We sell toys online to families with children from three years up. We want a robot puppy that a child can unpack, switch on and play with at once. It walks on four legs, turns its head, lifts its ears, lights its eyes and sings. The child plays by touching the animal itself: head, nose and tail all respond, and there is no control panel. A small toy bone comes with it. The dog carries the bone at its mouth as it walks, and notices that it is there.

It will travel by parcel, be dropped, be held by a leg while it runs, and be lifted by an ear. Each of these now comes back to us as a return. It is used indoors on hard floors. It recharges from any USB-A port, and the charging lead must not get lost. The dog is glossy white with metallic blue accents. Other accent colours must follow without new tools.

It must meet EN 71-1, EN IEC 62115 and ASTM F963. No battery or other hazardous part may come within a child's reach.

| Target | Value |
|---|---|
| Yearly volume | 100,000 |
| Price ex works | 9 US dollars at most |
| Size at rest, with ears and tail | 260 long, 155 wide, 195 mm high at most |
| Mass with bone | 700 g at most |
| Battery, nominal | 3.7 V |
| Walking speed, hard floor | 50 mm/s at least |
| Play on one charge, everything running | 20 min at least |
| Recharge at 5 V | 2.5 h at most |
| Falls on a hard floor | 5 from 850 mm; still works, nothing comes loose |
| Pull on an ear | 90 N |
| Leg held while running | no damage |

**Design reasoning**

**What a child does to it**

Walking is the mild load. At 620 g the dog weighs 6.1 N, and a fall from 850 mm brings 0.62 × 9.81 × 0.85 = 5.2 J. A hand on a leg stalls the drive, and a hand on the head twists the neck against its gears. So each drive needs a place where it slips, and a path for the loads that slipping cannot relieve.

**One motor for four legs**

Four small servos at roughly 1.50 dollars each would take 6 of the 9 dollars. One brushed motor with a crankshaft across the torso does the work instead. A crank of 4 mm throw sits on each end, half a turn apart. On each side two 29 mm links pull levers of 19 mm, the front one pointing down and the rear one up. Front and rear legs therefore swing against each other, and diagonal pairs move together. Each leg swings 24 degrees.

Knees would lift the feet, but need a second motion in every leg. Plain soles would shuffle on the spot, since the feet going forward drag as hard as those pushing back. Each sole therefore carries a 12 mm tyred roller with a ratchet, which turns only forward. Twelve teeth lose up to 3.1 mm of tread before the pawl locks. The tyres stand about 2 mm proud, and the soles are cambered by 3 degrees so that they clear the floor as the dog rocks.

**Gearing for 50 mm/s**

The rear foot sweeps 27.5 mm. Less the ratchet's loss, two strokes give 49 mm per crank turn, so 50 mm/s needs 61 rpm without slip. I aim near 100 rpm to leave room for slip. The 3.7 V motor runs free at 13,000 rpm, and four stages of module 0.5 give 102 to 1.

At the motor's best 0.7 mN m, with 90% per stage, the crank gets 0.0007 × 102 × 0.9⁴ = 0.047 N m. Dragging the whole dog at an assumed friction of 0.3 takes 1.8 N at the feet. A foot moves 4 × 73.8 / 19 = 15.5 mm per radian of crank, so that needs 0.028 N m.

A spring-loaded toothed clutch on the crankshaft slips at 0.125 N m. That is 31 N in a link at mid stroke, or 8 N at a held front foot. The last pinion's teeth then carry 0.125 / 0.0085 = 15 N on 3 mm of face, about 33 MPa with a form factor of 0.3.

Near the crank's dead centre a pull on a leg hardly turns the crank, so the clutch cannot help. An acetal frame therefore ties the gearbox's snout to both 3 mm leg axles, and the right links' pull stays inside the drive instead of bending the lid's lugs.

**A head that moves while the dog stands**

A shaft from the leg drive through the leaning neck would fill the bore that the leads need, and would tie the head to the walk. A second motor in the head costs more, but it uses the same gear case, lid, gears, clutch and crankshaft, so those tools serve twice.

The crankshaft stands 14.5 mm from the neck's axis, and its crank's pin runs in a fork of the fixed neck post. That swings the head by asin(4 / 14.5) = 16 degrees each way. Two eccentrics on the other end work the ears through push rods with 8 mm of travel. A spring pushes the rods out and the cam only draws them in, so a raised ear gives way when pressed down. The spring pulls 1.6 N at most, so the two rods ask 2 × 1.6 × 4 = 13 N mm of the 47 available.

The head's gearbox sits with 0.15 mm of play between ribs of the skull. In a fall these ribs share the load with its two screw bosses.

**Keeping the nose off the floor**

The head hangs about 30 mm ahead of the front rollers. With ears I estimate it at 195 g, still to be weighed. The leg motor therefore lies low and behind the crank, and the cell lies low in the belly. An estimated 270 g of torso, some 35 mm behind the front rollers, outweighs the head by 9.4 to 5.9 kg mm before the rear legs count. The bone, 16 g some 70 mm ahead, brings the head's side to 7.0.

**Skin, colour and materials**

At 100,000 a year every shell is moulded. The shells are ABS, mostly 2.2 mm thick, for gloss and toughness. Gears, cranks, links, hubs and gear cases are acetal, since they slide on plain bores. The visor is tinted polycarbonate from a polished tool.

Collar, rump and pivot discs are separate covers that are sprayed, so a new accent colour needs only paint. Crankshafts are cold-headed with their flange in one piece, which at 200,000 a year avoids turning them. Mirrored shells need their own moulds, but one leg hub and one link each serve four places.

**Touch, bone and power**

The nose presses the power switch. The crown has two flexing buttons and a touch foil behind them, and the tail's lever presses a microswitch. A moving jaw would need another drive. Instead a magnet sealed inside the bone pulls on a steel disc behind the muzzle, and a reed switch notices it. I estimate the hold at 1.7 N against the bone's 0.16 N.

Two motors at 0.5 A, lamps and controller at 0.1 A and the loudspeaker at 0.14 A draw 1.24 A. The 0.5 Ah cell lasts 24 minutes at that. It lies in its own pocket between the torso halves, so opening the belly does not bare it. The charging lead is fixed to the dog and coils behind a belly cover with a captive screw.

Motors, cell, loudspeaker, switches, plain pins and screws are bought.

**Leads**

The head motor's and eye board's leads run slack through the 13 mm neck bore to their own sockets on the main board. Button board and reed switch plug into the eye board. No wire enters a leg.

**Assembly and repair**

The head, leg drive, tail and loudspeaker are built as units. They go into the open left torso, each lead is plugged in, and the right half closes over them with five screws. Covers and legs follow; then the charging lead is coiled into the belly, and the belly cover and ears go on.

For repair, a blade lifts the right leg discs. Then the right legs, the right rump and the belly cover come off, and the torso opens from that side.

**Check against the brief**

- Volume: not shown yet. Moulding and cold heading suit 100,000 a year, but cavities, cycle times and assembly hours are still to be worked out.
- Price: not costed. Parts, tools and labour must be added up against the 9 dollars before release. Shared gear tools, plain motors and headed shafts serve it.
- Size: met, about 234 × 138 × 172 mm at rest against 260 × 155 × 195 mm. Raised ears spread wider.
- Mass: to be weighed. 620 g and the bone's 16 g make 636 g against 700 g.
- Battery: met, 3.7 V.
- Speed: to be tested. At 103 rpm it is 84 mm/s before slip.
- Play: to be tested, 24 minutes on estimated currents.
- Recharge: to be tested. 0.5 Ah at 0.28 A takes 1.8 h, plus the taper at the end.
- Falls, toy standards and the enclosure of cell and magnet: to be tested, above all the bone's weld, since a loose magnet is a hazard.
- Ear pull: missed. At 90 N straight out at the pin, the stub's neck sees about 12 MPa; at the ear's tip it sees more, as the ear meets the head and levers on its pin. Fore or aft at the ear's tip, 90 N × 55 mm twists it to about 50 MPa in shear, more than ABS stands. Before release the stub's neck, its seat in the head and the ear's pin and lugs must be made strong enough to hold 90 N at the tip in every direction.
- Held leg: to be tested. The clutch covers mid stroke; dead centre relies on the frame and the lid's lugs, and the links' pull on them there must be calculated first.
- USB-A: met. The charger takes 0.28 A, and a standard port gives 0.5 A.
- Attached lead: to be tested. The torso halves pinch the 2 mm lead in a 1.7 mm hole, which has to withstand a tug.
- Touch play and accent colours: met. Nose, crown and tail each work a switch, and only the paint changes.
- Parcel and play at once: open. The box has to be designed to guard ears and nose, and the charge left on arrival worked out.
- Carrying the bone: to be tested.

Some weak spots remain. The dog waddles, rocking from two feet on to a third, and it will not cope with deep carpet. A stalled motor draws 1.9 A through a 2 A socket, so the motors start at half duty. If a gear jams on a full cell, 4.2 V drives 2.1 A through the motor's 2 ohm. That is more than the socket's rating, and 2.1 × 4.2 = 8.8 W of heat in a closed shell, so before release the main board must be made to sense each motor's current and switch a stalled one off; how soon has to be tested. The model does not have these changes yet: it still has the weak ear stubs, seats, pins and lugs, and its main board lacks the current sensing and switch-off. The joints have no seals.

design.py (build123d, millimetres) builds the pieces and their assembly, and ends with product, the parts list, where each made piece names the folder of its shop programs. Its other words: bodies: what moves as one, the first standing still; joins: how the copies of a body hold; joints: a tree, each at 0 in the pose drawn; stops: copies that meet at the end of a range; loops: pins that close a linkage; couples: gears, screws, belts and cables; followers: pushed along until they touch; rolls: how it runs on the floor; springs: their two ends; cables: drawn only; order: each copy with the way it comes from, and how far; show: about six seconds of the product at work; along: threaded on before the wire is fixed; beside: lies by the product; limbs: a latch, tab or flap that bends as part of its piece; yearly: how many are made in a year; spec: the ratings, loads, sizes and flows of such a product; drives: what moves each axis; tools: tool points with their payload; balances: it walks, flies, swims or balances. Part 1 of 4:

FILE: design.py
import functools
import math
from bisect import bisect
from collections import namedtuple
from itertools import accumulate

from build123d import *


# The dog faces -x. Torso, covers, legs, ears and tail are drawn from the left: X aft, Y up, Z out of the left flank.
# Head pieces are drawn from behind: X to the dog's right, Y up the neck axis, Z toward the back of the skull.

# ---- Axes ----
SHOULDER, HIP = (-24, 74), (44, 65.5)
NECK, NECK_LEAN, NECK_SWING = (-40, 97), 38, 16
TAIL_PIVOT, TAIL_SWING = (63.5, 75), 5
EAR_LEVEL, EAR_OUT, EAR_DROP, EAR_SWING = 58, 44.8, 6.6, 45  # stub up the neck axis; pin from the middle; push rod under the pin

# ---- Mouldings in general ----
WALL, DRAFT, PLAY = 2.2, 1, 0.1
GROOVE_WIDTH, GROOVE_DEPTH = 0.9, 0.4
BOSS_R, TUBE_R, PILOT_R, CLEAR_R, RECESS_R = 2.8, 4.2, 1.0, 1.4, 2.75  # for 2.6 tapping screws
SPIGOT, SEAT = 1.2, 3.2  # a boss enters the other half; the screw's head bears this far from the seam
LEAD_IN = 0.6
SCREW_D, SCREW_L, SMALL_SCREW_D, SMALL_SCREW_L, SMALL_PILOT_R = 2.6, 8, 2.3, 6, 0.9
CORE_PIN_DRAFT, CORE_PIN_L = 0.6, 18  # the pins that mould the screw holes
PIN_D, PIN_HOLE_R, PIN_BORE_R, PRESS = 2, 1.03, 1.1, 0.04

# ---- Sculpted bodies: rows that steer a smooth skin ----
# (along, low, widest, high, half width, fullness below, fullness above); a row without width closes the end
FACE_ROWS = [(-60, 33, 33, 33, 0, 2, 2), (-60, 20.5, 33, 43, 18.5, 2, 2), (-47, 5, 26, 49.5, 30.5, 2.2, 2.2), (-30, -2, 17, 85, 40.5, 2.3, 2.2), (-9, -10, 28, 85, 51, 2.3, 2.2), (0, -10, 28, 85, 51, 2.3, 2.2)]
SKULL_ROWS = [FACE_ROWS[-1], (9, -10, 28, 85, 51, 2.3, 2.2), (29, -4, 25, 76.5, 40.5, 2.2, 2.2), (43.5, 18, 41, 58, 25, 2, 2), (43.5, 41, 41, 41, 0, 2, 2)]
TORSO_ROWS = [(-64, 66, 66, 66, 0, 2, 2), (-64, 58, 66, 77, 11, 2.2, 2.2), (-55.5, 35, 63, 92.5, 24.5, 2.5, 2.6), (-36, 20.5, 65, 109.5, 35, 2.8, 3.3), (-14, 23, 67, 115, 34.5, 2.8, 3.3), (8, 22, 58, 97.5, 35.5, 2.7, 2.6), (30, 25.5, 65, 105.5, 34, 2.5, 2.6), (54, 36, 68.5, 103.5, 37, 2.5, 2.7), (70, 51.5, 72.5, 87, 24.5, 2.2, 2.2), (70, 72.5, 72.5, 72.5, 0, 2, 2)]
RUMP_ROWS = [(6, 20.5, 61, 107.5, 38.5, 2.6, 2.6), (18, 20.5, 61, 105, 37.5, 2.6, 2.6), (36, 25, 65, 108.5, 39, 2.6, 2.6), (57, 35.5, 68.5, 104, 41, 2.5, 2.7), (73, 48.5, 73, 86.5, 26.5, 2.2, 2.2), (73, 73, 73, 73, 0, 2, 2)]
COLLAR_ROWS = [(-1, -28, 1, 28.5, 29, 2.3, 2), (4, -37, 1.5, 33.5, 32, 2.3, 2.2), (12, -43.5, 2.5, 37.5, 38.5, 2.3, 2.4), (22, -49, 4.5, 41.5, 37.5, 2.3, 2.6), (34, -44, 4.5, 42.5, 35, 2.4, 2.6)]  # down the neck axis

# ---- Head ----
HEAD_SCREWS = [(s * x, y, depth) for x, y, depth in ((27, 71, 13), (41, 14.5, 17)) for s in (-1, 1)]
VISOR_BORDER = [(0, 71.3), (9, 71.4), (19, 71.8), (27, 70), (34, 64.5), (39, 56.5), (41.5, 46), (40.5, 36), (35, 32), (28, 34.8), (22, 40), (15, 44.5), (7.5, 47.8), (0, 49)]
VISOR_BEVEL, VISOR_SINK, VISOR_T, VISOR_LAP, VISOR_BACK = 2.7, 0.7, 1.3, 1.3, -17.6
NOSE_OUTLINE = [(0, 46.8), (7, 45.8), (10.7, 43.2), (8.8, 40.2), (4.2, 38.2), (0, 37.6)]
NOSE_CENTRE, NOSE_R, NOSE_LEVEL = (35, -38.8), 22, 42.5
NOSE_FLOOR, NOSE_STOP, NOSE_BOSS = (-51, -49), 1.1, (5.6, 2.1)  # front and back of its pocket's floor; the rim's room in front of that; a boss's place and radius
SMILE = [(-18, 29.5), (-11, 24), (0, 22), (11, 24), (18, 29.5)]
SKULL_LINE = (37, 6)  # its level at the seam, and how far it dips toward the back in degrees
CROWN_FRONT, CROWN_SIDE, CROWN_BACK = [(0, -28.7), (6, -27.8), (11.5, -25), (15.3, -20.5)], 16, [(15.3, 20), (8, 21.2), (0, 21.6)]
CROWN_SLIT, CROWN_SLIT_END, SLIT_WIDTH = 5.7, -7, 1.0  # the slits are 1 wide
CROWN_T, CROWN_TAB, CROWN_TAB_L, FOIL = 1.5, (74, 75.6), 10, (8, 16, 0.1, 82.4)  # the foil's width, length, thickness and level
CROWN_SHELF, CROWN_SHELF_ENDS, CROWN_POSTS, BUTTON_POST = (14, 72.8), (-23, 16), (-24.5, 18.5), (8.3, -24.5, 1.5)  # half width and top; the last is a button's room
CROWN_SWITCH, CROWN_BOSS, BUTTON_BOARD, BUTTON_BOARD_LEVEL = (9.8, -21), (9.5, -2), (15.5, -25, 7), 65.6
BUTTON_LINE, BUTTON_PAD, BUTTON_GAP = -7.7, (1.7, 0.7), 0.05  # the line across a button; half length and thickness of the pad under it, and the gap over its switch
EYE, EYE_R, EYE_BARS, EYE_BAR, EYE_SEAT = (27, 53.5), 9, 18, (5.1, 7.6, 0.95), 6.7  # a bar's inner and outer radius, and the web between bars
EYE_WALLS, EYE_WALL, EYE_HOLE_R, EYE_KEY, EYE_KEY_TURNS = (-10, 50, 130, 190, 270), 0.95, 7.7, (2.4, 1.2), (230, 310)  # walls between five lamps, by their angles; the key's width and height
EYE_PLATE_T, DIFFUSER_T, DIFFUSER_R, MASK_DEPTH, MASK_T = 1.5, 0.5, 8.1, 4, 1.4
EYE_BOARD, EYE_BOARD_FRONT, EYE_BOARD_SCREW, MASK_SCREW = [(34, 20), (34, 54), (27, 62)], -17.2, (30.5, 24), (8, 58)
EYE_SOCKETS, EYE_SOCKET_LEVEL, BUTTON_SOCKET, FOIL_LEAD = {"neck": 0, "reed": -12, "crown": -21}, 26, -9.4, 4
KEEPER, KEEPER_D, KEEPER_T, KEEPER_SEAT = (0, 28.5), 13, 1, 2.3  # the seat is its depth under the skin
REED, REED_SIZE = (-13, 28, -48.5), (2.2, 10)  # beside the keeper, where the magnet's field runs along it
NECK_R, NECK_BORE_R, NECK_FLANGE_R, NECK_GAP, NECK_RIB = 9, 6.5, 14.5, 1.2, 9.4
HEAD_CRANK, HEAD_LID = 14.5, 52.5  # from the neck axis; the level of the gearbox's top
BOX_RIB, BOX_PLAY, BOX_JAWS, BOX_CHEEKS, BOX_GUSSETS = 1.4, 0.15, (28.5, 19), (44.5, 10, 14), 23.5  # the skull's ribs round the gearbox: the jaws' place and front; the cheeks' level, front and width; the gussets' front, behind the neck's fork

# ---- Ears: (down, half width, dome, middle outward), from the pin ----
EAR_ROWS = [(-5.5, 0, 0, -2.5), (-5.5, 7.5, 7, -2.5), (7.5, 16.5, 14, 0.5), (27, 20.5, 19.5, 8.5), (47, 16.5, 13, 6), (61.5, 8.5, 6.5, 4), (61.5, 0, 0, 4)]
EAR_BEAD, EAR_WALL, EAR_TOE, EAR_GROOVE, EAR_SET = (0.8, 1.6), 1.8, 5, 12, -0.6
EAR_LUG, EAR_KNUCKLE, EAR_PAD, EAR_PIN_L = (3.2, 6), 2.4, 5.5, 12
STUB_R, STUB_END = 7.6, 48
STUB_KEY, STUB_WING, STUB_RIB, STUB_CORE_R = 4, 5.6, (38.6, 40.4), 3.5  # half widths of its square neck and of the flange behind the rib
ROD, ROD_ARM_T, ROD_GUIDE, CAM_R = 3.6, 2.2, 31, 7  # the guide begins this far from the middle
ROD_ARMS, ROD_FORK, CAM_FLANGE_R, CAM_PLAY = {1: -3.1, -1: 1.9}, 17, 12.2, 0.4  # the left and the right arm's underside, from the rods' axis; the forks from the middle
EAR_SPRING, EAR_SPRING_LEVEL, SPRING_POST = (46, 4, 0.35), 6.7, (1.6, 0.7)  # length, diameter, wire; over the rods; a post's neck and barb

# ---- Torso and its covers ----
TORSO_SCREWS = [(-51.5, 73.5), (-39.5, 44), (-13, 101), (31, 96), (55, 50)]  # the last two lie under the rump
COVER_GAP, DECK = 0.15, 3.6  # the deck lies under the collar's top
COLLAR_EDGE = [[(-80, 36), (-59.7, 52.3), (-47.5, 62)], [(-47.5, 62), (-44.8, 67), (-45.3, 76), (-41.8, 85.5), (-34, 93), (-23, 95.5), (-12.5, 92.5), (-6.5, 87.5)], [(-6.5, 87.5), (-2, 89), (1.5, 94.5), (3, 103)], [(3, 103), (-0.5, 110), (-8, 125)], [(-8, 125), (-80, 125)], [(-80, 125), (-80, 37)]]
RUMP_EDGE = [(0, 32), (20, 32), (35, 29), (52, 23), (70, 16), (86, 11.5), (100, 12.5), (116, 16), (132, 17.5), (150, 16), (165, 14.5), (180, 14)]  # (degrees up from the belly, x)
RUMP_AXIS, RUMP_BEVEL = 63, 1.3
RUMP_DENT, RUMP_DENT_DEPTH = [(53.5, 97.5), (58, 89), (67, 71), (67.5, 80), (61.5, 91)], 1.1
COLLAR_PEGS, RUMP_PEGS, PEG_R = [(-52.5, 64.5), (-4, 97)], [(26, 84), (52, 94)], 1.5
RUMP_SCREW, RUMP_SCREW_PAD = (40, 45), 29.2  # behind the thigh
SHOULDER_SOCKET, HIP_SOCKET = (20, 31.5), (22, 31.2)  # radius and floor
GRILLE, GRILLE_DIP, GRILLE_R, BEZEL_R = (-62.8, 50.2), 23.5, 14.2, 16.8
GRILLE_SLOTS, GRILLE_PITCH, GRILLE_SLOT_W = (11, 17, 20, 20, 17, 11), 3.7, 1.4
GRILLE_DOME, GRILLE_FLANGE, GRILLE_FLANGE_R, GRILLE_KEY = 2.6, (8, 9.5), 15.6, 1.2
PANEL_EDGE, PANEL_T = [(0, -20.4), (8, -19.1), (15, -15.2), (21, -12.7), (26.5, -10.6), (29.6, -6.6), (30.3, -1), (29.2, 4), (24, 10), (12, 13), (0, 14)], 1.5  # seen along the grille's axis; the collar trims its top
CHEST_LINE = [(-42.5, 26.5, -2), (-43.5, 28, 7), (-44.5, 31, 14), (-44.3, 35.5, 20.5)]  # from the seam; it runs on into the belly line, and that across the cover
BELLY_LINE = [(-42, 39.7), (-37.5, 41.8), (-31, 43), (-23, 43.6), (-12, 44), (-1, 43.8), (7, 42.2), (12.5, 38.4), (16.3, 33.8), (19.5, 29.5)]
BELLY, BELLY_TOP, BELLY_NOTCH = (-27, 29), 30.5, (4.8, 2.4)  # the notches let the charging lead out
BAY_TOP, BELLY_SCREW, PLUG_X, PLUG_Z, RIB = 38.4, -20, 20.6, -5.4, 1.8
CELL_X, CELL_LEVEL, POCKET_WALL, POCKET_PLAY, CELL_SLOT, PAD_Z = -1.4, 33.5, 1.4, 0.3, 4.5, 8  # the cell's pocket is shut off from the bay; its lead leaves by a slot in the roof
LEAD_D, LEAD_GRIP, LEAD_GRIP_D = 2, -25.6, 1.7  # the halves of the torso pinch the charging lead
LEAD_COIL = (-1.5, 30.4, 12.4)  # middle, upper level and radius of the lead as stowed; it is 380 long
NUT, BELLY_SCREW_D, BELLY_SCREW_L, RETAINER = (5, 2), 2.5, 8, (5, 0.5)
MAIN_BOARD, MAIN_BOARD_LEVEL, MAIN_BOARD_RIBS, BOARD_T = (-19, 25, 21), 87.5, (-4, 18), 1.2  # front, back, half width
BOARD_NOTCH, NOTCH_W = 1.5, 2.2  # for the ribs
MAIN_SOCKETS = {"cell": 14.5, "head motor": 4.2, "neck": -4.6, "charger": -13, "leg motor": 12, "tail": -8}  # to the right of the middle
SPEAKER_SOCKET = (-9.2, -5)  # upright

# ---- Legs: (down from the pivot, front, back, inner, outer, fullness in front, fullness behind) ----
Leg = namedtuple("Leg", "rows paw sole screws roller hub_r disc_r disc_top bar_tilt stance")
FRONT_LEG = Leg([(-16.5, 0, 0, 0, 0, 2, 2), (-16.5, -9.5, 9.5, 6, 5.5, 2.4, 2.4), (-9, -16.5, 16.5, 8.5, 8.5, 2.8, 2.8), (4, -18.5, 18.5, 8.5, 8.5, 3.2, 3.2), (18, -14, 11, 5.5, 7.5, 2.6, 2.6),
                 (33, -18.5, 4, 6, 8, 2.6, 2.5), (48, -22, 5.5, 9.5, 9.5, 2.8, 2.4), (62, -30, 11.5, 12, 14, 2.9, 2.4), (78, -33, 14, 13.5, 18, 2.9, 2.4)],
                paw=((-27.5, 6.5, 16), (-27.5, 17, 20)), sole=(-9.9, 72, 38), screws=[(-19.5, -60.5), (3, -61.5)], roller=(-9, -67.8), hub_r=15, disc_r=12.5, disc_top=51.3, bar_tilt=0, stance=1.5)
REAR_LEG = Leg([(-21.5, 0, 0, 0, 0, 2, 2), (-21.5, -12.5, 10.5, 6.5, 5.5, 2.4, 2.1), (-12, -21, 21.5, 9.5, 9.5, 2.8, 2), (1, -24, 30, 9.5, 11, 3, 1.8), (15, -20.5, 31, 7.2, 11.5, 2.8, 1.8),
                (28, -14, 25, 5.5, 10.5, 2.6, 2), (37, 2, 28, 7, 7.5, 2.5, 2.2), (44, -10.5, 19.5, 7.5, 11.5, 2.5, 2.2), (55, -18, 25, 10, 14.5, 2.5, 2.2), (69, -18, 27, 12, 15.5, 2.5, 2.2)],
               paw=((-13, 20.5, 14), (-18, 27, 19)), sole=(0.5, 63.4, 48), screws=[(-8, -54), (16, -54)], roller=(4, -59.4), hub_r=10, disc_r=13, disc_top=53.4, bar_tilt=5, stance=4.5)
LEG_OUT, LEG_IN, LEG_WALL = 42, 32, 2.1  # the seam and the inner face, from the dog's middle
DISC_T, DISC_RING, DISC_BAR, POINTER, POINTER_LEAN = 3.2, 3.2, (11, 2.3), 24.5, 12
CATCH_FLAT, CATCH_ARM, CATCH_BARB, CATCH_NOSE = 5.45, (1, 3), 0.65, 1.7  # a disc's two arms hook under the boss of the hub screw
SHIN_RING, SHIN_PLATE, HEEL_LINE = (-3, -28.3), [(-8, -36), (-9.5, -54)], [(11, -44), (8.5, -61)]
ROLLER_R, RATCHET_R, RATCHET_TEETH, ROLLER_SEAT_R, TYRE_W = 6, 4.9, 12, 3.8, 3  # one-way roller in each sole
TYRE_ROOM = 0.7  # from a tyre to each end of the window in the sole
ROLLER_DIMPLE = (2.45, 0.8, 0.5)  # it sinks the gate under the running face: from the axis, radius and depth
TOOTH_DEPTH, TOOTH_LAND, TOOTH_FACE = 0.8, 5, 112  # land and the face that the pawl meets, in degrees
SOLE_CAMBER = 3  # degrees to each side; with the tyres 2 proud, it keeps the soles off the floor as the dog rocks
PAWL, PAWL_STOP, PAWL_SWING = (5.2, 8.5), (0.4, 10.1), 19  # from the roller; the stop keeps it from falling over when the dog is turned up

# ---- Tail ----
TAIL_CENTRE, TAIL_BEND, TAIL_R, TAIL_ROOT, TAIL_TIP = (72.5, 111), 37, 10.3, -110, 27
TAIL_RINGS, TAIL_SCREWS = (2, -57), (21, -31)
TAIL_LEVER, TAIL_SPRING, TAIL_SWITCH = (34.8, 79.3, 82.5), (41, 10, 5, 0.5), (51.5, 89.4)  # tip, underside, top; x, fitted length, diameter, wire
TAIL_HOLE_R, TAIL_POCKET = 11.6, 2.2  # the depth of the spring's pocket
TAIL_KEEL, TAIL_REST, TAIL_PAD, TRUNNION_R = (51, 74), (51.7, 57), (48.8, 51.5, 0.5), 2.5

# ---- Gearbox, one in the torso and one in the head; Z runs along its shafts from the motor's face ----
MODULE, SHIFT, BACKLASH, GEAR_PLAY = 0.5, 0.35, 0.1, 0.05  # the play is radial, in all that sets a mesh
STAGES = [(8, 32), (10, 30), (10, 30), (12, 34)]  # 102 to 1
MOTOR_AT, FIRST_PIN_ANGLE, SECOND_PIN_ANGLE = (24, 0), 90, 160
PINION_R, PINION_HUB = 2.6, 2  # the tips are cut back to a land
GEAR_LEVELS = [(2, 6, 8.5), (-1.3, 2.7, 5.2), (-6, -0.6, 1.9)]  # foot of the pinion, foot and top of the wheel
OUTPUT_LEVELS, CLUTCH_T, CLUTCH_R, CLUTCH_TEETH, CLUTCH_RISE = (-4.4, -1.4), 2.3, 6.5, 6, 0.55
CLUTCH_SPRING, COLLAR_T = (8, 6.2, 0.8), 2  # fitted length, diameter, wire
CASE_FLOOR, CASE_ROOF, CASE_WALL, CASE_R, CASE_SNOUT, WELL_PLAY = -8, 10, 1.6, 9.7, -16, 0.75
CASE_SCREWS, CASE_LUGS, CASE_WING, CASE_WING_T = [(13, -13.4), (-0.9, 22.1), (34, 20)], [(-11.3, -9.3), (20, -14.8)], (6.7, -12.8), 2
SHAFT_D, SHAFT_FLAT, SHAFT_FLANGE, CLUTCH_SEAT_D, GEAR_PIN_L = 4, 1.2, (6.4, 1.2), 4.5, 18  # the flats lie this far from the axis
CLIP, CLIP_PLAY = (3.2, 7, 0.6), 0.05  # DIN 6799: groove, outside, thickness
LEG_CRANK, LEG_BOX_TURN, LEG_CRANK_POSE = (10.5, 73.5), -57, 106
CRANK_THROW, CRANK_T, CRANK_IN, CRANK_PIN_R, LINK_T, LINK_W, LEVER, LEVER_T = 4, 5, 14.1, 2.4, 2, 7, 19, 3
JOURNAL_R, HUB_END, AXLE_D, AXLE_L = 5.6, (4.8, 3.7), 3, 60  # the hub's end: radius and half width over its flats
FRAME_T, FRAME_ARM_W, FRAME_ARMS, FRAME_PAD, FRAME_RIB = 2.4, 8, ((4, -3), (0, 3)), (28, 15), (1.6, 3.5)  # where the arms to the front and rear axle begin
CRADLE_W, CRADLE_START = 8, 15  # the ribs of the right torso that take the motor's well

# ---- Bone ----
BONE, BONE_KNOB_R, BONE_SHANK, BONE_T, BONE_AT = (76, 29), 8.2, 15, 10.4, (72, 92)
MAGNET_D, MAGNET_T, BONE_WALL = 12, 8, 1.9
WELD_RIDGE = (0.9, 0.4)  # foot and height of the energy director, as moulded; it melts into the other half's rim

# ---- Bought parts ----
MOTOR_D, MOTOR_FLATS, MOTOR_L, MOTOR_CAP, MOTOR_SHAFT_L, MOTOR_BOSS, MOTOR_TAG = 20.1, 15.1, 25, 5, 9, (6.1, 1.6), 6.6
MOTOR_TAG_SIZE, CAPACITOR, CAPACITOR_AT = (0.4, 2, 3), (2.5, 4, 0.5), (-0.75, 2.75)  # diameter, length and wire of a capacitor; its place beside and behind the middle of the motor's end
SPEAKER_D, SPEAKER_H = 28, 5
CELL, CELL_BOARD, CELL_PAD, USB_GRIP, USB_SHELL = (25, 37, 6), 4, (15, 12, 3), (15, 7, 14), (12, 4.5, 12)
PAD_SQUEEZE = 0.3
SWITCH_W, SWITCH_H, SWITCH_TRAVEL, SWITCH_GAP = 6, 5, 0.25, 0.3  # the gap lies between a switch and what presses it
MICROSWITCH, MICROSWITCH_PITCH, MICROSWITCH_PLUNGER, MICROSWITCH_TAG = (12.8, 6.5, 5.8), 6.5, (-1.5, 5.9), 5.08


# ======== Sculpting and drafting ========

Form = namedtuple("Form", "skin core notches recesses")  # a shell is its skin, less what the core, its notches and the cavity's pins take out
LOW, HIGH = (Align.CENTER, Align.CENTER, Align.MIN), (Align.CENTER, Align.CENTER, Align.MAX)


def slope(degrees):
    return math.tan(math.radians(degrees))


def polar(centre, radius, degrees):
    return centre[0] + radius * math.cos(math.radians(degrees)), centre[1] + radius * math.sin(math.radians(degrees))


def bearing(a, b):
    return math.degrees(math.atan2(b[1] - a[1], b[0] - a[0]))


def meeting(a, to_a, b, to_b):
    """The point at these distances from a and b, left of the way from a to b."""
    apart = math.dist(a, b)
    return polar(a, to_a, bearing(a, b) + math.degrees(math.acos((to_a**2 + apart**2 - to_b**2) / (2 * to_a * apart))))


def halving(holds, low, high):
    """The value up to which the test holds."""
    for _ in range(24):
        low, high = ((low + high) / 2, high) if holds((low + high) / 2) else (low, (low + high) / 2)
    return low


def blend(rows, t):
    """The row at t, from 0 to 1, on the cubic curve that the rows steer."""
    spans = len(rows) - 3
    knots = [0] * 3 + [k / spans for k in range(spans + 1)] + [1] * 3
    first = min(max(int(t * spans), 0), spans - 1)
    near = list(rows[first:first + 4])
    for step in (1, 2, 3):
        for j in range(3, step - 1, -1):
            share = (t - knots[first + j]) / (knots[first + j + 4 - step] - knots[first + j])
            near[j] = [p + share * (q - p) for p, q in zip(near[j - 1], near[j])]
    return near[3]


class Skin:
    """A smooth body along the X of its plane, through oval sections (x, low, widest, high, under, over, fullness below, fullness above, middle)."""

    def __init__(self, *runs, at=Plane.XY, sections=30):
        self.runs, self.at, self.sections = runs, at, sections

    def row(self, t):
        run = min(int(t * len(self.runs)), len(self.runs) - 1)
        return blend(self.runs[run], t * len(self.runs) - run)

    def spot(self, t, angle):
        x, low, widest, high, under, over, n_low, n_high, middle = self.row(t)
        c, s, r = math.cos(angle), math.sin(angle), 1.0
        n = n_high if c > 0 else n_low
        for _ in range(5):
            r -= (abs(r * c) ** n + (r * s) ** 2 - 1) / (n * abs(r * c) ** n / r + 2 * r * s * s)
        return Vector(x, widest + r * c * (high - widest if c > 0 else widest - low), middle + r * s * (over if s > 0 else under))

    def normal(self, t, angle, step=1e-4):
        return (self.spot(t, angle + step) - self.spot(t, angle - step)).cross(self.spot(t + step, angle) - self.spot(t - step, angle)).normalized()

    @functools.cached_property
    def stations(self):
        """Where the sections lie: evenly along the skin, closer where it turns."""
        fine = [k / 400 for k in range(401) if sum(self.row(k / 400)[4:6]) > 1]
        quarters = [k * math.pi / 2 for k in range(4)]
        steps = [sum((self.spot(b, q) - self.spot(a, q)).length + 12 * (self.normal(b, q) - self.normal(a, q)).length for q in quarters) for a, b in zip(fine, fine[1:])]
        run = [0, *accumulate(steps)]
        marks = [run[-1] * k / (self.sections - 1) for k in range(self.sections)]
        return [fine[i] + (fine[i + 1] - fine[i]) * (m - run[i]) / steps[i] for m in marks for i in [min(bisect(run, m), len(steps)) - 1]]

    @functools.cache
    def body(self, depth=0.0, seam=-90):
        """The solid that lies this deep under the skin."""
        wires, count = [], 24
        for t in self.stations:
            angles = [math.radians(seam + 360 * k / count) for k in range(count)]
            ring = [self.spot(t, a) - self.normal(t, a) * depth for a in angles]
            if t in (self.stations[0], self.stations[-1]):
                ring = [Vector(sum(p.X for p in ring) / count, p.Y, p.Z) for p in ring]
            wires.append(Wire([Edge.make_spline([self.at.from_local_coords(p) for p in ring], periodic=True, parameters=list(range(count + 1)))]))
        return Solid.make_loft(wires)

    def level(self, point):
        """Under 1 inside the skin, and over 1 outside."""
        p = self.at.to_local_coords(point)
        x, low, widest, high, under, over, n_low, n_high, middle = self.row(halving(lambda t: self.row(t)[0] < p.X, 0.001, 0.999))
        across = abs((p.Y - widest) / (high - widest if p.Y > widest else widest - low)) ** (n_high if p.Y > widest else n_low)
        return across + ((p.Z - middle) / (over if p.Z > middle else under)) ** 2

    def rise(self, point):
        return Vector(*(self.level(point + step) - self.level(point - step) for step in (Vector(0.01, 0, 0), Vector(0, 0.01, 0), Vector(0, 0, 0.01)))) / 0.02

    def hit(self, start, way, depth=0.0):
        """Where a line from inside comes within this depth of the skin, and the skin's normal there."""
        start, way = Vector(start), Vector(way)
        point = start + way * halving(lambda s: self.level(start + way * s) < 1, 0, 70)
        normal = self.rise(point).normalized()
        return point - way * (depth / normal.dot(way)), normal

    def nearest(self, point):
        for _ in range(4):
            rise = self.rise(point)
            point -= rise * ((self.level(point) - 1) / rise.dot(rise))
        return point, rise.normalized()

    def over(self, line, z, way):
        """The points of the skin that lie this way from a line at height z."""
        return [self.hit((*at, z), (0, 0, way))[0] for at in line]

    def girth(self, centre, first, second, angles):
        """The points of the skin that a ray from the centre meets as it turns from one way toward the other."""
        return [self.hit(centre, Vector(first) * c + Vector(second) * s)[0] for c, s in (polar((0, 0), 1, a) for a in angles)]


def even_sided(rows):
    return [(x, low, widest, high, half, half, n_low, n_high, 0) for x, low, widest, high, half, n_low, n_high in rows]


def both_sides(half):
    """A closed outline from its half that runs from the middle back to the middle."""
    return [*half, *((-x, y) for x, y in half[-2:0:-1])]


def polygon(*corners):
    return [[a, b] for a, b in zip(corners, (*corners[1:], corners[0]))]


def oblong(x0, y0, x1, y1):
    return polygon((x0, y0), (x1, y0), (x1, y1), (x0, y1))


def slanted(origin, degrees, x0, y0, x1, y1):
    """An oblong in a frame that is turned about the origin."""
    return polygon(*(polar(polar(origin, x, degrees), y, degrees + 90) for x, y in ((x0, y0), (x1, y0), (x1, y1), (x0, y1))))


def grown(ring, by):
    """The points of a closed outline, moved outward."""
    turn = math.copysign(1, sum(a[0] * b[1] - b[0] * a[1] for a, b in zip(ring, [*ring[1:], ring[0]])))
    out = []
    for a, b, c in zip([ring[-1], *ring], ring, [*ring[1:], ring[0]]):
        p, q = (Vector(n[1] - m[1], m[0] - n[0]).normalized() * turn for m, n in ((a, b), (b, c)))
        move = (p + q) * (by / (1 + p.dot(q)))
        out.append((b[0] + move.X, b[1] + move.Y))
    return out


def loop(points):
    return Wire([Edge.make_spline(points, periodic=True, parameters=list(range(len(points) + 1)))])


def outline(runs, z, by=0.0):
    """A closed wire at height z: one smooth ring, or runs that meet in corners."""
    if len(runs) == 1:
        return loop([(*p, z) for p in grown(runs[0], by)])
    points = [(*p, z) for p in grown([p for run in runs for p in run[:-1]], by)]
    ends = [0, *accumulate(len(run) - 1 for run in runs)]
    stretches = [[*points, points[0]][a:b + 1] for a, b in zip(ends, ends[1:])]
    return Wire([Edge.make_line(*s) if len(s) == 2 else Edge.make_spline(s) for s in stretches])


def prism(runs, z0, z1, draft=DRAFT, by=0.0, at=Plane.XY):
    """The outline at z0, widening by the draft on its way to z1."""
    return Solid.make_loft([at * outline(runs, z0, by), at * outline(runs, z1, by + abs(z1 - z0) * slope(draft))], ruled=True)


def skirt(*rings):
    """A solid with straight sides from one ring of points to the next."""
    wires = [loop(ring) for ring in rings]
    return Solid(Shell([Face(wires[0]), *(Face.make_surface_from_curves(a.edge(), b.edge()) for a, b in zip(wires, wires[1:])), Face(wires[-1])]))


def peg(centre, radius, z0, z1, draft=DRAFT, at=Plane.XY):
    """A round post of this radius at z0, widening by the draft on its way to z1."""
    base = Plane(at.from_local_coords((*centre, z0)), x_dir=at.x_dir, z_dir=at.z_dir * math.copysign(1, z1 - z0))
    length = abs(z1 - z0)
    return Solid.make_cone(radius, radius + length * slope(draft), length, base) if draft else Solid.make_cylinder(radius, length, base)


def pilot(centre, radius, mouth, floor, at=Plane.XY):
    """The hole for a tapping screw, as deep as a core pin bears."""
    depth = min(abs(floor - mouth), CORE_PIN_L * radius / PILOT_R)
    return peg(centre, radius + 4 * slope(CORE_PIN_DRAFT), mouth, mouth + math.copysign(depth, floor - mouth), -CORE_PIN_DRAFT, at)


def mouth(centre, radius, z, way, size=LEAD_IN, at=Plane.XY):
    """The lead-in of a hole that runs this way from the height z."""
    return peg(centre, radius - PLAY, z + way * (size + PLAY), z, 45, at)


def flare(runs, z, way, size=LEAD_IN, at=Plane.XY):
    """The lead-in of a pocket that runs this way from the height z."""
    return prism(runs, z + way * (size + PLAY), z - way * PLAY, 45, -PLAY, at)


def beyond(z, way, at=Plane.XY, size=400):
    """All that lies past the height z."""
    return Solid.make_box(size, size, size / 2, Plane(at.from_local_coords((-size / 2, -size / 2, z - (way < 0) * size / 2)), x_dir=at.x_dir, z_dir=at.z_dir))


def groove(skin, points, corner=0):
    """A V-shaped panel line on a skin, through points near it: smooth, or straight with corners of this radius."""
    with BuildLine() as line:
        FilletPolyline(*points, radius=corner) if corner else Spline(*points)
    path = line.wire()
    count = round(path.length / (1.2 if corner else 3)) + 2
    spots = [skin.nearest(path @ (k / count)) for k in range(count + 1)]
    on = [point for point, _ in spots]
    ribs = []
    for (point, normal), before, after in zip(spots, [on[0], *on], [*on[1:], on[-1]]):
        across = normal.cross(after - before).normalized() * GROOVE_WIDTH
        ribs.append([point - normal * GROOVE_DEPTH, point + normal * GROOVE_DEPTH + across, point + normal * GROOVE_DEPTH - across])
    rails = [Edge.make_spline([rib[k] for rib in ribs], parameters=list(range(count + 1))) for k in range(3)]
    return Solid(Shell([*(Face.make_surface_from_curves(rails[k - 1], rails[k]) for k in range(3)), *(Face(Wire.make_polygon(ribs[k])) for k in (0, -1))]))


def core_of(room, far, *features):
    """The room inside a shell with all that lies past its seam, less the bosses and ribs that stand in it."""
    with BuildPart() as core:
        add(far)
        add(room)
        if features:
            add(features, mode=Mode.SUBTRACT)
    return core.part


def shell_of(form):
    with BuildPart() as shell:
        add(form.skin)
        add(form.core, mode=Mode.SUBTRACT)
        for cuts in (form.notches, form.recesses):
            if cuts:
                add(cuts, mode=Mode.SUBTRACT)
    return shell.part


def cut(body, *cuts):
    with BuildPart() as rest:
        add(body)
        add(cuts, mode=Mode.SUBTRACT)
    return rest.part


def common(body, other):
    with BuildPart() as shared:
        add(body)
        add(other, mode=Mode.INTERSECT)
    return shared.part


def other_side(piece, about=Plane.XY):
    with BuildPart() as twin:
        add(piece)
        mirror(about=about, mode=Mode.REPLACE)
    return twin.part


def screw_boss(centre, seam, way, depth):
    """A boss that takes a tapping screw, standing toward way from the seam; its tip enters the other half."""
    with BuildPart() as boss:
        add(peg(centre, BOSS_R, seam - way * SPIGOT, seam + way * 70))
        add(pilot(centre, PILOT_R, seam - way * SPIGOT, seam + way * depth), mode=Mode.SUBTRACT)
    return boss.part


def screw_tube(centre, seam, way):
    """The tube round a sunk screw, with the socket for the boss."""
    with BuildPart() as tube:
        add(peg(centre, TUBE_R, seam + way * PLAY, seam + way * 70))
        add(peg(centre, BOSS_R + 1.5 * PLAY, seam, seam + way * SPIGOT, 0), mode=Mode.SUBTRACT)
        add(mouth(centre, BOSS_R + 1.5 * PLAY, seam, way), mode=Mode.SUBTRACT)
    return tube.part


def screw_recess(centre, seam, way):
    with BuildPart() as recess:
        add(peg(centre, RECESS_R, seam + way * SEAT, seam + way * 70))
        add(peg(centre, CLEAR_R, seam + way * SPIGOT / 2, seam + way * 2 * SEAT, 0))
    return recess.part


# ======== Legs: two shells screwed together from the inside, drawn about the pivot ========

LEGS = {"front": FRONT_LEG, "rear": REAR_LEG}
LEG_AXIS = Plane(origin=(0, 0, LEG_OUT), x_dir=(0, -1, 0), z_dir=(0, 0, 1))
LEG_SKINS = {which: Skin([(down, front, (front + back) / 2, back, inner, outer, n, n_back, 0) for down, front, back, inner, outer, n, n_back in leg.rows], at=LEG_AXIS, sections=34) for which, leg in LEGS.items()}
ROLLER_W, ROLLER_PIN_L, PAWL_PIN_L = 3 * TYRE_W, 14, 10


def by_roller(leg, offset):
    return leg.roller[0] + offset[0], leg.roller[1] + offset[1]


def leg_body(which, way, depth):
    """The leg with its undercut paw and its rocker sole, at this depth under the skin; way is 1 for the outer shell."""
    leg = LEGS[which]
    middle, low, radius = leg.sole
    paw_levels = (-low - 3, -low + 17)
    rims = [Plane(origin=((front + back) / 2, y, LEG_OUT), x_dir=(0, 0, -way), z_dir=(0, 1, 0)) * loop([((half - depth) * math.copysign(abs(math.cos(a)) ** 0.9, math.cos(a)), ((back - front) / 2 - depth) * math.sin(a), 0) for a in (k * math.pi / 8 for k in range(16))]) for (front, back, half), y in zip(leg.paw, paw_levels)]
    rocker = (middle, radius - low)
    with BuildPart() as tread:
        add(Solid.make_loft(rims, ruled=True))
        add(peg(rocker, radius - depth + 30 * slope(SOLE_CAMBER), LEG_OUT - way * 30, LEG_OUT + way * 30, -SOLE_CAMBER), mode=Mode.INTERSECT)
    with BuildPart() as waste:
        with Locations((0, paw_levels[1] - 21, LEG_OUT)):
            Box(100, 40, 70)
        add(tread.part, mode=Mode.SUBTRACT)
    with BuildPart() as body:
        add(LEG_SKINS[which].body(depth, -90 * way))
        add(waste.part, mode=Mode.SUBTRACT)
        if way < 0:
            add(peg((0, 0), leg.hub_r - depth, LEG_IN + depth, LEG_OUT + 1, 1))
    return body.part


def leg_lines(which, way):
    """Panel lines round the shin, or down the heel."""
    skin, out = LEG_SKINS[which], (0, 0, way)
    if which == "rear":
        return [groove(skin, [*skin.girth((*HEEL_LINE[0], LEG_OUT), (1, 0.15, 0), out, (-8, 45, 90)), *skin.over(HEEL_LINE[1:], LEG_OUT, way)], 2)]
    top, bottom = (skin.girth((*at, LEG_OUT), (-1, 0.1, 0), out, (-8, 45, 90)) for at in SHIN_PLATE)
    return [groove(skin, skin.girth((*SHIN_RING, LEG_OUT), (1, -0.16, 0), out, range(-10, 191, 25))), groove(skin, [*top, *bottom[::-1]], 2.5)]


def roller_bearings(leg, way):
    """Bosses for the roller's pin, with a web to the sole, and for the pawl's; and the window in the sole."""
    bosses = []
    for centre, radius, gap, length in ((leg.roller, 2.2, ROLLER_W / 2, ROLLER_PIN_L), (by_roller(leg, PAWL), 2.1, TYRE_W / 2, PAWL_PIN_L)):
        with BuildPart() as boss:
            add(peg(centre, radius, LEG_OUT + way * (gap + 2 * PLAY), LEG_OUT + way * 30))
            add(peg(centre, PIN_HOLE_R, LEG_OUT + way * (length / 2 + 2 * PLAY), LEG_OUT, CORE_PIN_DRAFT), mode=Mode.SUBTRACT)
        bosses.append(boss.part)
    x, y = leg.roller
    bosses.append(prism(oblong(x - 2, y - ROLLER_R, x + 2, y - 1.4), LEG_OUT + way * (ROLLER_W / 2 + 3 * PLAY), LEG_OUT + way * 30))
    window = prism(oblong(x - ROLLER_R - TYRE_ROOM, y - 10, x + ROLLER_R + TYRE_ROOM, y - 0.5), LEG_OUT + way * (ROLLER_W / 2 + 2 * PLAY), LEG_OUT - way, 1)
    return bosses, window


def disc_pointer(by=0.0):
    with BuildSketch() as pointer:
        with Locations(Rot(0, 0, -POINTER_LEAN)):
            Polygon((-4.6, -FRONT_LEG.disc_r + 2), (-1.4, -POINTER + 1.4), (1.4, -POINTER + 1.4), (4.6, -FRONT_LEG.disc_r + 2), align=None)
            with Locations((0, -POINTER + 1.4 + 0.38)):
                Circle(1.45)
        if by:
            offset(amount=by)
    return pointer.sketch


@functools.cache
def outer_leg_form(which):
    leg = LEGS[which]
    floor = leg.disc_top - DISC_T
    bearings, window = roller_bearings(leg, 1)
    features = [peg((0, 0), leg.disc_r + 1.8, floor - 1.8, floor + 10, 20), peg((0, 0), JOURNAL_R, LEG_OUT, floor), *bearings, *(screw_boss(at, LEG_OUT, 1, LEG_SKINS[which].hit((*at, LEG_OUT), (0, 0, 1), LEG_WALL + 0.3)[0].Z - LEG_OUT) for at in leg.screws)]
    features.append(peg(by_roller(leg, PAWL_STOP), 1.1, LEG_OUT - TYRE_W / 2, LEG_OUT + 30))
    half = CATCH_ARM[1] / 2 + 0.35
    slots = [prism(slanted((0, 0), leg.bar_tilt + turn, CATCH_FLAT, -half, CATCH_FLAT + CATCH_ARM[0] + CATCH_BARB + 0.3, half), floor + 0.2, LEG_OUT - 1) for turn in (0, 180)]
    with BuildPart() as seat:  # takes the disc, and under it the screw that holds the leg on its hub
        add(peg((0, 0), leg.disc_r + PLAY, floor, floor + 10, 1))
        add(peg((0, 0), RECESS_R, LEG_OUT + 2, floor + 1))
        add(peg((0, 0), CLEAR_R, LEG_OUT - 1, floor, 0))
        if which == "front":
            with BuildSketch(Plane.XY.offset(leg.disc_top - DISC_T / 2 - PLAY)):
                add(disc_pointer(PLAY))
            extrude(amount=5)
    return Form(leg_body(which, 1, 0), core_of(leg_body(which, 1, LEG_WALL), beyond(LEG_OUT, -1), *features), [window, *slots], [seat.part, *leg_lines(which, 1)])


def hub_end(z0, z1, by, turn=0.0):
    """The hub's end with its two flats, narrowing from z0 to z1."""
    with BuildPart() as end:
        with BuildSketch(Plane.XY.offset(z0)):
            Circle(HUB_END[0] + by)
            Rectangle(4 * HUB_END[0], 2 * (HUB_END[1] + by), rotation=turn, mode=Mode.INTERSECT)
        extrude(amount=z1 - z0, taper=DRAFT)
    return end.part


@functools.cache
def inner_leg_form(which):
    leg = LEGS[which]
    bearings, window = roller_bearings(leg, -1)
    features = [peg((0, 0), HUB_END[0] + 2, LEG_OUT - CATCH_NOSE - 0.3, LEG_IN), *bearings, *(screw_tube(at, LEG_OUT, -1) for at in leg.screws)]
    socket = hub_end(LEG_IN - 1, LEG_OUT + 1, 0.06, LEVER_MID[which] + leg.stance)
    return Form(leg_body(which, -1, 0), core_of(leg_body(which, -1, LEG_WALL), beyond(LEG_OUT, 1), *features), [window], [socket, *(screw_recess(at, LEG_OUT, -1) for at in leg.screws), *leg_lines(which, -1)])


@functools.cache
def make_left_front_leg():
    return shell_of(outer_leg_form("front"))


@functools.cache
def make_left_front_leg_cover():
    return shell_of(inner_leg_form("front"))


@functools.cache
def make_left_rear_leg():
    return shell_of(outer_leg_form("rear"))


@functools.cache
def make_left_rear_leg_cover():
    return shell_of(inner_leg_form("rear"))


def make_right_front_leg():
    return other_side(make_left_front_leg())


def make_right_front_leg_cover():
    return other_side(make_left_front_leg_cover())


def make_right_rear_leg():
    return other_side(make_left_rear_leg())


def make_right_rear_leg_cover():
    return other_side(make_left_rear_leg_cover())


def catch_reach(leg):
    return leg.disc_top - DISC_T - LEG_OUT


def catch_arms(leg):
    """Their barbs have a ramp behind, so that a blade under the disc's rim lifts it off."""
    (thick, wide), inner, low = CATCH_ARM, CATCH_FLAT + PLAY / 2, -catch_reach(leg)
    tip, end = inner - CATCH_BARB, low - CATCH_NOSE
    with BuildPart() as arms:
        with BuildSketch(Plane.XZ):
            Polygon((inner, 0), (inner, low), (tip, low - 0.3), (tip, low - 0.6), (inner + PLAY, end), (inner + thick, end), (inner + thick - end * slope(DRAFT), 0), align=None)
            mirror(about=Plane.YZ)
        extrude(amount=wide, both=True)
        add(prism(oblong(-leg.disc_r, -wide / 2, leg.disc_r, wide / 2), 0, end - 1, -DRAFT), mode=Mode.INTERSECT)
    return arms.part


def pivot_disc(leg, pointer):
    """The cap over a leg's hub screw: a raised ring round a dish with a bar."""
    with BuildPart() as disc:
        Cylinder(leg.disc_r, DISC_T / 2, align=LOW)
        with BuildSketch(Plane.XY.offset(DISC_T / 2)):
            Circle(leg.disc_r)
            if pointer:
                add(disc_pointer())
        extrude(amount=DISC_T / 2)
        chamfer(disc.faces().sort_by(Axis.Z)[-1].edges(), 0.4)
        add(peg((0, 0), leg.disc_r - DISC_RING - 0.8, DISC_T - 1.2, DISC_T + 1, 35), mode=Mode.SUBTRACT)
        with BuildSketch(Plane.XY.offset(DISC_T - 1.2)):
            SlotOverall(*DISC_BAR)
        extrude(amount=1.1, taper=15)
        add(catch_arms(leg))
    return disc.part


def make_left_shoulder_disc():
    return pivot_disc(FRONT_LEG, True)


def make_right_shoulder_disc():
    return other_side(make_left_shoulder_disc())


def make_hip_disc():
    return pivot_disc(REAR_LEG, False)


def make_roller():
    """A ratchet between two tyre seats: it rolls as the foot goes forward and locks as it pushes back."""
    pitch = 360 / RATCHET_TEETH
    with BuildPart() as roller:
        with BuildSketch():
            Polygon(*(polar((0, 0), r, TOOTH_FACE + k * pitch + a) for k in range(RATCHET_TEETH) for r, a in ((RATCHET_R - TOOTH_DEPTH, 0), (RATCHET_R, 0), (RATCHET_R, TOOTH_LAND))), align=None)
        extrude(amount=TYRE_W / 2, both=True)
        Cylinder(ROLLER_SEAT_R, ROLLER_W)
        Cylinder(PIN_BORE_R, ROLLER_W, mode=Mode.SUBTRACT)
        chamfer([e for e in roller.edges().filter_by(GeomType.CIRCLE) if abs(e.center().Z) > TYRE_W], 0.3)
        out, radius, depth = ROLLER_DIMPLE
        add(peg((out, 0), radius, ROLLER_W / 2 - depth, ROLLER_W / 2), mode=Mode.SUBTRACT)
    return roller.part


def make_tyre():
    with BuildPart() as tyre:
        Cylinder(ROLLER_R, TYRE_W - 2 * PLAY)
        fillet(tyre.edges().filter_by(GeomType.CIRCLE), 0.6)
        Cylinder(ROLLER_SEAT_R - 2 * PLAY, TYRE_W, mode=Mode.SUBTRACT)
    return tyre.part


def make_pawl():
    """Drawn about its pivot. It lies along a tooth's back by its own weight, and the next tooth pushes it end on."""
    roller, nose = (-PAWL[0], -PAWL[1]), TOOTH_FACE - 1.5
    tip, knee = polar(roller, RATCHET_R - TOOTH_DEPTH + PLAY / 2, nose), polar(roller, RATCHET_R + PLAY / 5, TOOTH_FACE - 360 / RATCHET_TEETH + TOOTH_LAND)
    with BuildPart() as pawl:
        with BuildSketch():
            Circle(2)
            Polygon(tip, knee, *(polar((0, 0), 1.8, bearing((0, 0), tip) + a) for a in (90, -90)), polar(roller, RATCHET_R + 1, nose), align=None)
        extrude(amount=TYRE_W / 2 - 2 * PLAY, both=True)
        Cylinder(PIN_BORE_R, TYRE_W, mode=Mode.SUBTRACT)
    return pawl.part


# ======== Leg linkage: on each side one crank, two links and two levers, the front one down and the rear one up ========

PIVOTS = {"front": SHOULDER, "rear": HIP}
LINK = round(math.sqrt(math.dist(LEG_CRANK, HIP) ** 2 - LEVER**2 + CRANK_THROW**2))
LEVER_MID = {which: bearing(at, meeting(LEG_CRANK, math.sqrt(LINK**2 - CRANK_THROW**2), at, LEVER)) for which, at in PIVOTS.items()}
CRANK_OUT = CRANK_IN + CRANK_T
LEVER_IN = CRANK_OUT - LEVER_T
PIN_L = 2 * LINK_T + 0.7


def crank_pin(hand):
    return polar(LEG_CRANK, CRANK_THROW * hand, LEG_CRANK_POSE)


def lever_pin(which, hand):
    return meeting(crank_pin(hand), LINK, PIVOTS[which], LEVER)


def link_pin(at, foot):
    """A pin for links, which a washer-head screw keeps on."""
    with BuildPart() as pin:
        with Locations((*at, 0)):
            Cylinder(CRANK_PIN_R, foot + PIN_L, align=LOW)
        chamfer(pin.edges().group_by(Axis.Z)[-1], 0.3)
    return pin.part

def flat_seat(foot, top, turn=0):
    """A press seat on one end of the crankshaft, with its lead-in at the foot; the flat faces this way."""
    with BuildPart() as seat:
        for level, rise, by, taper in ((foot, top - foot, -PRESS, 0), (foot, 0.3, 0.3 - PRESS, 45)):
            with BuildSketch(Plane.XY.offset(level)):
                Circle(SHAFT_D / 2 + by)
                with Locations(polar((0, 0), SHAFT_FLAT + by + SHAFT_D / 2, turn)):
                    Rectangle(SHAFT_D, 2 * SHAFT_D, rotation=turn, mode=Mode.SUBTRACT)
            extrude(amount=rise, taper=taper)
    return seat.part


def make_crank():
    """The flat in its seat faces the pin."""
    with BuildPart() as crank:
        with BuildSketch():
            SlotCenterPoint((CRANK_THROW / 2, 0), (0, 0), 2 * CRANK_PIN_R + SHAFT_D)
        extrude(amount=CRANK_T, taper=CORE_PIN_DRAFT)
        add(link_pin((CRANK_THROW, 0), CRANK_T))
        add(pilot((CRANK_THROW, 0), SMALL_PILOT_R, CRANK_T + PIN_L, 1), mode=Mode.SUBTRACT)
        add(flat_seat(0, CRANK_T), mode=Mode.SUBTRACT)
    return crank.part


def make_leg_hub():
    """Lever, journal and the flatted end for the leg; drawn from the lever's inner face."""
    shoulder, end = LEG_IN - LEVER_IN, LEG_OUT - LEVER_IN
    with BuildPart() as hub:
        with BuildSketch():
            Circle(JOURNAL_R + 1.4)
            Polygon((0, -6), (LEVER, -3.6), (LEVER, 3.6), (0, 6), align=None)
            with Locations((LEVER, 0)):
                Circle(3.6)
        extrude(amount=LEVER_T)
        add(peg((0, 0), JOURNAL_R, LEVER_T, shoulder, -DRAFT))
        add(hub_end(shoulder, end, 0))
        chamfer(hub.faces().sort_by(Axis.Z)[-1].edges(), 0.5)
        add(link_pin((LEVER, 0), LEVER_T))
        add([pilot((LEVER, 0), SMALL_PILOT_R, LEVER_T + PIN_L, 1), pilot((0, 0), PILOT_R, end, shoulder + 0.5)], mode=Mode.SUBTRACT)
        add(peg((0, 0), AXLE_D / 2 + PLAY, AXLE_L / 2 + PLAY - LEVER_IN, 0, CORE_PIN_DRAFT), mode=Mode.SUBTRACT)
        Cone(AXLE_D / 2 + PLAY + LEAD_IN, AXLE_D / 2 + PLAY, LEAD_IN, align=LOW, mode=Mode.SUBTRACT)
    return hub.part


def make_link():
    """Its eye at the crank is half as wide as the one at the lever, so that two links share the crank's pin."""
    with BuildPart() as link:
        with BuildSketch():
            with Locations((LINK / 2, 0)):
                Rectangle(LINK, LINK_W)
            with Locations((0, 0), (LINK, 0)):
                Circle(CRANK_PIN_R + 1.7)
        extrude(amount=LINK_T)
        with Locations((LINK, 0, 0)):
            Cylinder(CRANK_PIN_R + 1.7, 2 * LINK_T + 2 * PLAY, align=LOW)
        with Locations((0, 0, 0), (LINK, 0, 0)):
            Cylinder(CRANK_PIN_R + PLAY, 20, mode=Mode.SUBTRACT)
    return link.part


# ======== Gearbox: a tub and a lid round four stages and a slipping clutch, drawn about the crankshaft ========

CENTRES = [MODULE * (pinion + wheel) / 2 for pinion, wheel in STAGES]
FIRST_PIN = polar(MOTOR_AT, CENTRES[0], FIRST_PIN_ANGLE)
SECOND_PIN = polar(FIRST_PIN, CENTRES[1], SECOND_PIN_ANGLE)
GEAR_PINS = [FIRST_PIN, SECOND_PIN, meeting((0, 0), CENTRES[3], SECOND_PIN, CENTRES[2])]
CASE_TOP = CASE_ROOF + CASE_WALL
CASE_MIDDLE = (CASE_TOP + CASE_SNOUT) / 2
CLUTCH_FOOT, CLIP_LEVEL = OUTPUT_LEVELS[0] - CLUTCH_T, OUTPUT_LEVELS[1] + CLUTCH_SPRING[0] + COLLAR_T
LEG_BOX = Pos(*LEG_CRANK, -CASE_MIDDLE) * Rot(0, 0, LEG_BOX_TURN)
PINION_LEVELS = (MOTOR_SHAFT_L - 4, MOTOR_SHAFT_L)


def gear_face(teeth, shift):
    """Involute teeth of 20 degrees, the first along X."""
    pitch, angle = MODULE * teeth / 2, math.radians(20)
    base, tip, root = pitch * math.cos(angle), pitch + MODULE * (1 + shift), pitch - MODULE * (1.25 - shift)
    thick = MODULE * (math.pi / 2 + 2 * shift * math.tan(angle)) - BACKLASH / 2

    def flank(r, tooth, side):
        at = math.acos(min(base / r, 1))
        return polar((0, 0), r, 360 * tooth / teeth + side * math.degrees(thick / (2 * pitch) + math.tan(angle) - angle - math.tan(at) + at))

    low, edges = max(base, root), []
    for k in range(teeth):
        for side in (-1, 1):
            edges.append(Edge.make_three_point_arc(*(flank(r, k, side) for r in (low, (low + tip) / 2, tip))))
            if root < low:
                edges.append(Edge.make_line(flank(root, k, side), flank(low, k, side)))
        edges += [Edge.make_line(flank(tip, k, -1), flank(tip, k, 1)), Edge.make_line(flank(root, k, 1), flank(root, k + 1, -1))]
    face = Face(Wire(edges))
    return face if face.normal_at().Z > 0 else -face


def teeth_between(teeth, shift, foot, top):
    return Solid.extrude(Pos(0, 0, foot) * gear_face(teeth, shift), (0, 0, top - foot))


def cluster_gear(stage):
    """The wheel of this stage with the pinion of the next."""
    foot, waist, top = GEAR_LEVELS[stage]
    with BuildPart() as gear:
        add(teeth_between(STAGES[stage][1], -SHIFT, waist, top))
        add(teeth_between(STAGES[stage + 1][0], SHIFT, foot, waist))
        Cylinder(PIN_D / 2 + GEAR_PLAY, 40, mode=Mode.SUBTRACT)
    return gear.part


def make_first_gear():
    return cluster_gear(0)


def make_second_gear():
    return cluster_gear(1)


def make_third_gear():
    return cluster_gear(2)


def make_pinion():
    """Its teeth are shifted like the other pinions'; the plain hub takes the press fit."""
    foot, top = PINION_LEVELS
    with BuildPart() as pinion:
        add(teeth_between(STAGES[0][0], SHIFT, foot, top))
        Cylinder(PINION_R, 40, mode=Mode.INTERSECT)
        add(peg((0, 0), PINION_R + PLAY, foot - PINION_HUB, foot, 0))
        Cylinder(PIN_D / 2 - PRESS / 2, 40, mode=Mode.SUBTRACT)
        add(mouth((0, 0), PIN_D / 2, foot - PINION_HUB, 1, 0.3), mode=Mode.SUBTRACT)
    return pinion.part


def clutch_teeth(by):
    """Ramps of 45 degrees; against the spring they slip at 0.125 N m."""
    with BuildPart() as teeth:
        with BuildSketch(Plane.XY.offset(OUTPUT_LEVELS[0])):
            with PolarLocations(CLUTCH_R - 1.7, CLUTCH_TEETH):
                Rectangle(3 + 4 * by, 2.2 + 2 * by)
        extrude(amount=CLUTCH_RISE + by, taper=45)
    return teeth.part


def make_output_gear():
    with BuildPart() as gear:
        add(teeth_between(STAGES[3][1], -SHIFT, *OUTPUT_LEVELS))
        add(clutch_teeth(0.03), mode=Mode.SUBTRACT)
        Cylinder(SHAFT_D / 2 + GEAR_PLAY, 40, mode=Mode.SUBTRACT)
    return gear.part


def make_clutch_hub():
    """It slips over the shaft, and is pressed on the thicker knurl as far as the flange."""
    top, bore = OUTPUT_LEVELS[0], CLUTCH_SEAT_D / 2 - PRESS
    with BuildPart() as hub:
        add(peg((0, 0), CLUTCH_R, CLUTCH_FOOT, top, DRAFT))
        add(clutch_teeth(0))
        add(peg((0, 0), bore, CLUTCH_FOOT, top, 0), mode=Mode.SUBTRACT)
        add(mouth((0, 0), bore, CLUTCH_FOOT, 1, 0.3), mode=Mode.SUBTRACT)
    return hub.part


def make_spring_collar():
    """It lies under the clip, whose groove sets the spring's length."""
    with BuildPart() as collar:
        add(peg((0, 0), CLUTCH_SPRING[1] / 2 + 0.3, CLIP_LEVEL - COLLAR_T, CLIP_LEVEL, 0))
        add(peg((0, 0), SHAFT_D / 2 + PLAY, CLIP_LEVEL - COLLAR_T, CLIP_LEVEL, 0), mode=Mode.SUBTRACT)
    return collar.part


def coil(length, diameter, wire):
    with BuildPart() as spring:
        Cylinder(diameter / 2, length, align=LOW)
        Cylinder(diameter / 2 - wire, length, align=LOW, mode=Mode.SUBTRACT)
    return spring.part


def make_clutch_spring():
    return coil(*CLUTCH_SPRING)


def rod(diameter, length, edge=0.2):
    with BuildPart() as pin:
        Cylinder(diameter / 2, length, align=LOW)
        chamfer(pin.edges().filter_by(GeomType.CIRCLE), edge)
    return pin.part


def shaft_profile():
    """Radius and level from end to end: the flange, the clutch hub's seat, and a chamfer at each tip."""
    r, (flange_d, flange_t), foot, top = SHAFT_D / 2, SHAFT_FLANGE, CASE_MIDDLE - CRANK_OUT, CASE_MIDDLE + CRANK_OUT
    flange = [(r, CLUTCH_FOOT - flange_t), (flange_d / 2, CLUTCH_FOOT - flange_t), (flange_d / 2, CLUTCH_FOOT)]
    seat = [(CLUTCH_SEAT_D / 2, CLUTCH_FOOT), (CLUTCH_SEAT_D / 2, OUTPUT_LEVELS[0] - 0.5), (r, OUTPUT_LEVELS[0] - PLAY)]
    return [(0, foot), (r - 0.3, foot), (r, foot + 0.3), *flange, *seat, (r, top - 0.3), (r - 0.3, top), (0, top)]


def make_crankshaft():
    """Its two flats face opposite ways: they clock the cranks, which stop where the flats end."""
    with BuildPart() as shaft:
        with BuildSketch(Plane.XZ):
            Polygon(*shaft_profile(), align=None)
            with Locations((CLIP[0] / 2, CLIP_LEVEL)):
                Rectangle(SHAFT_D, CLIP[2] + CLIP_PLAY, align=Align.MIN, mode=Mode.SUBTRACT)
        revolve(axis=Axis.Z)
        with Locations(*((s * (SHAFT_FLAT + SHAFT_D / 2), 0, CASE_MIDDLE + s * CRANK_OUT) for s in (-1, 1))):
            Box(SHAFT_D, SHAFT_D, 2 * CRANK_T, mode=Mode.SUBTRACT)
    return shaft.part


def case_plan(by):
    with BuildSketch() as plan:
        Polygon((0, 0), (MOTOR_AT[0] + 1, MOTOR_AT[1]), (FIRST_PIN[0] + 1, FIRST_PIN[1]), *GEAR_PINS[1:], align=None)
        offset(amount=CASE_R + by)
    return plan.sketch


def motor_plan(by):
    with BuildSketch() as plan:
        Circle(MOTOR_D / 2 + by)
        Rectangle(2 * MOTOR_D, MOTOR_FLATS + 2 * by, mode=Mode.INTERSECT)
    return plan.sketch


def sunk(plan, at, top, foot):
    """The plan at the top, narrowing by the draft down to the foot."""
    with BuildPart() as body:
        with BuildSketch(Plane.XY.offset(top)):
            with Locations(at):
                add(plan)
        extrude(amount=foot - top, taper=DRAFT)
    return body.part


def wing_plan():
    return oblong(-CASE_WING[0] - 3.3, -CASE_WING_T / 2, CASE_WING[0] + 3.3, CASE_WING_T / 2)


def make_gear_case():
    """The motor stands in a well by its flats; the wings on the snout take the two screws in the head."""
    under, (wing_x, wing_z) = CASE_FLOOR - CASE_WALL, CASE_WING
    with BuildPart() as case:
        add([sunk(case_plan(CASE_WALL), (0, 0), CASE_ROOF, under), sunk(motor_plan(CASE_WALL + WELL_PLAY), MOTOR_AT, CASE_ROOF, -MOTOR_L - CASE_WALL)])
        add([peg(at, BOSS_R, CASE_ROOF - SCREW_L, CASE_ROOF) for at in CASE_SCREWS])
        add(sunk(case_plan(0), (0, 0), CASE_ROOF, CASE_FLOOR), mode=Mode.SUBTRACT)
        add([peg(at, 2.2, foot - 2 * PLAY, CASE_FLOOR) for at, (foot, _, _) in zip(GEAR_PINS, GEAR_LEVELS)])
        add(peg((0, 0), SHAFT_D / 2 + CASE_WALL, CASE_SNOUT, under))
        add(prism(wing_plan(), wing_z - 3, under))
        add(sunk(motor_plan(WELL_PLAY - PLAY), MOTOR_AT, CASE_ROOF, -MOTOR_L), mode=Mode.SUBTRACT)
        with BuildSketch(Plane.XZ):
            with Locations((-wing_x, wing_z - 3), (wing_x, wing_z - 3)):
                SlotCenterToCenter(6, 2 * CLEAR_R, rotation=90)
        extrude(amount=CASE_WING_T, both=True, mode=Mode.SUBTRACT)
        with BuildSketch(Plane.XY.offset(-MOTOR_L)):  # lets the motor's tags out
            with Locations(MOTOR_AT):
                SlotOverall(MOTOR_D - 2, 7)
        extrude(amount=-CASE_WALL, mode=Mode.SUBTRACT)
        add([peg(at, PIN_D / 2 + 0.01, CASE_FLOOR, CASE_ROOF, CORE_PIN_DRAFT) for at in GEAR_PINS], mode=Mode.SUBTRACT)
        add([pilot(at, PILOT_R, CASE_ROOF - SCREW_L, CASE_ROOF) for at in CASE_SCREWS], mode=Mode.SUBTRACT)
        add(peg((0, 0), SHAFT_D / 2 + GEAR_PLAY, CASE_SNOUT, CASE_FLOOR, 0), mode=Mode.SUBTRACT)
        add(mouth((0, 0), SHAFT_D / 2 + GEAR_PLAY, CASE_FLOOR, -1, 0.3), mode=Mode.SUBTRACT)
    return case.part
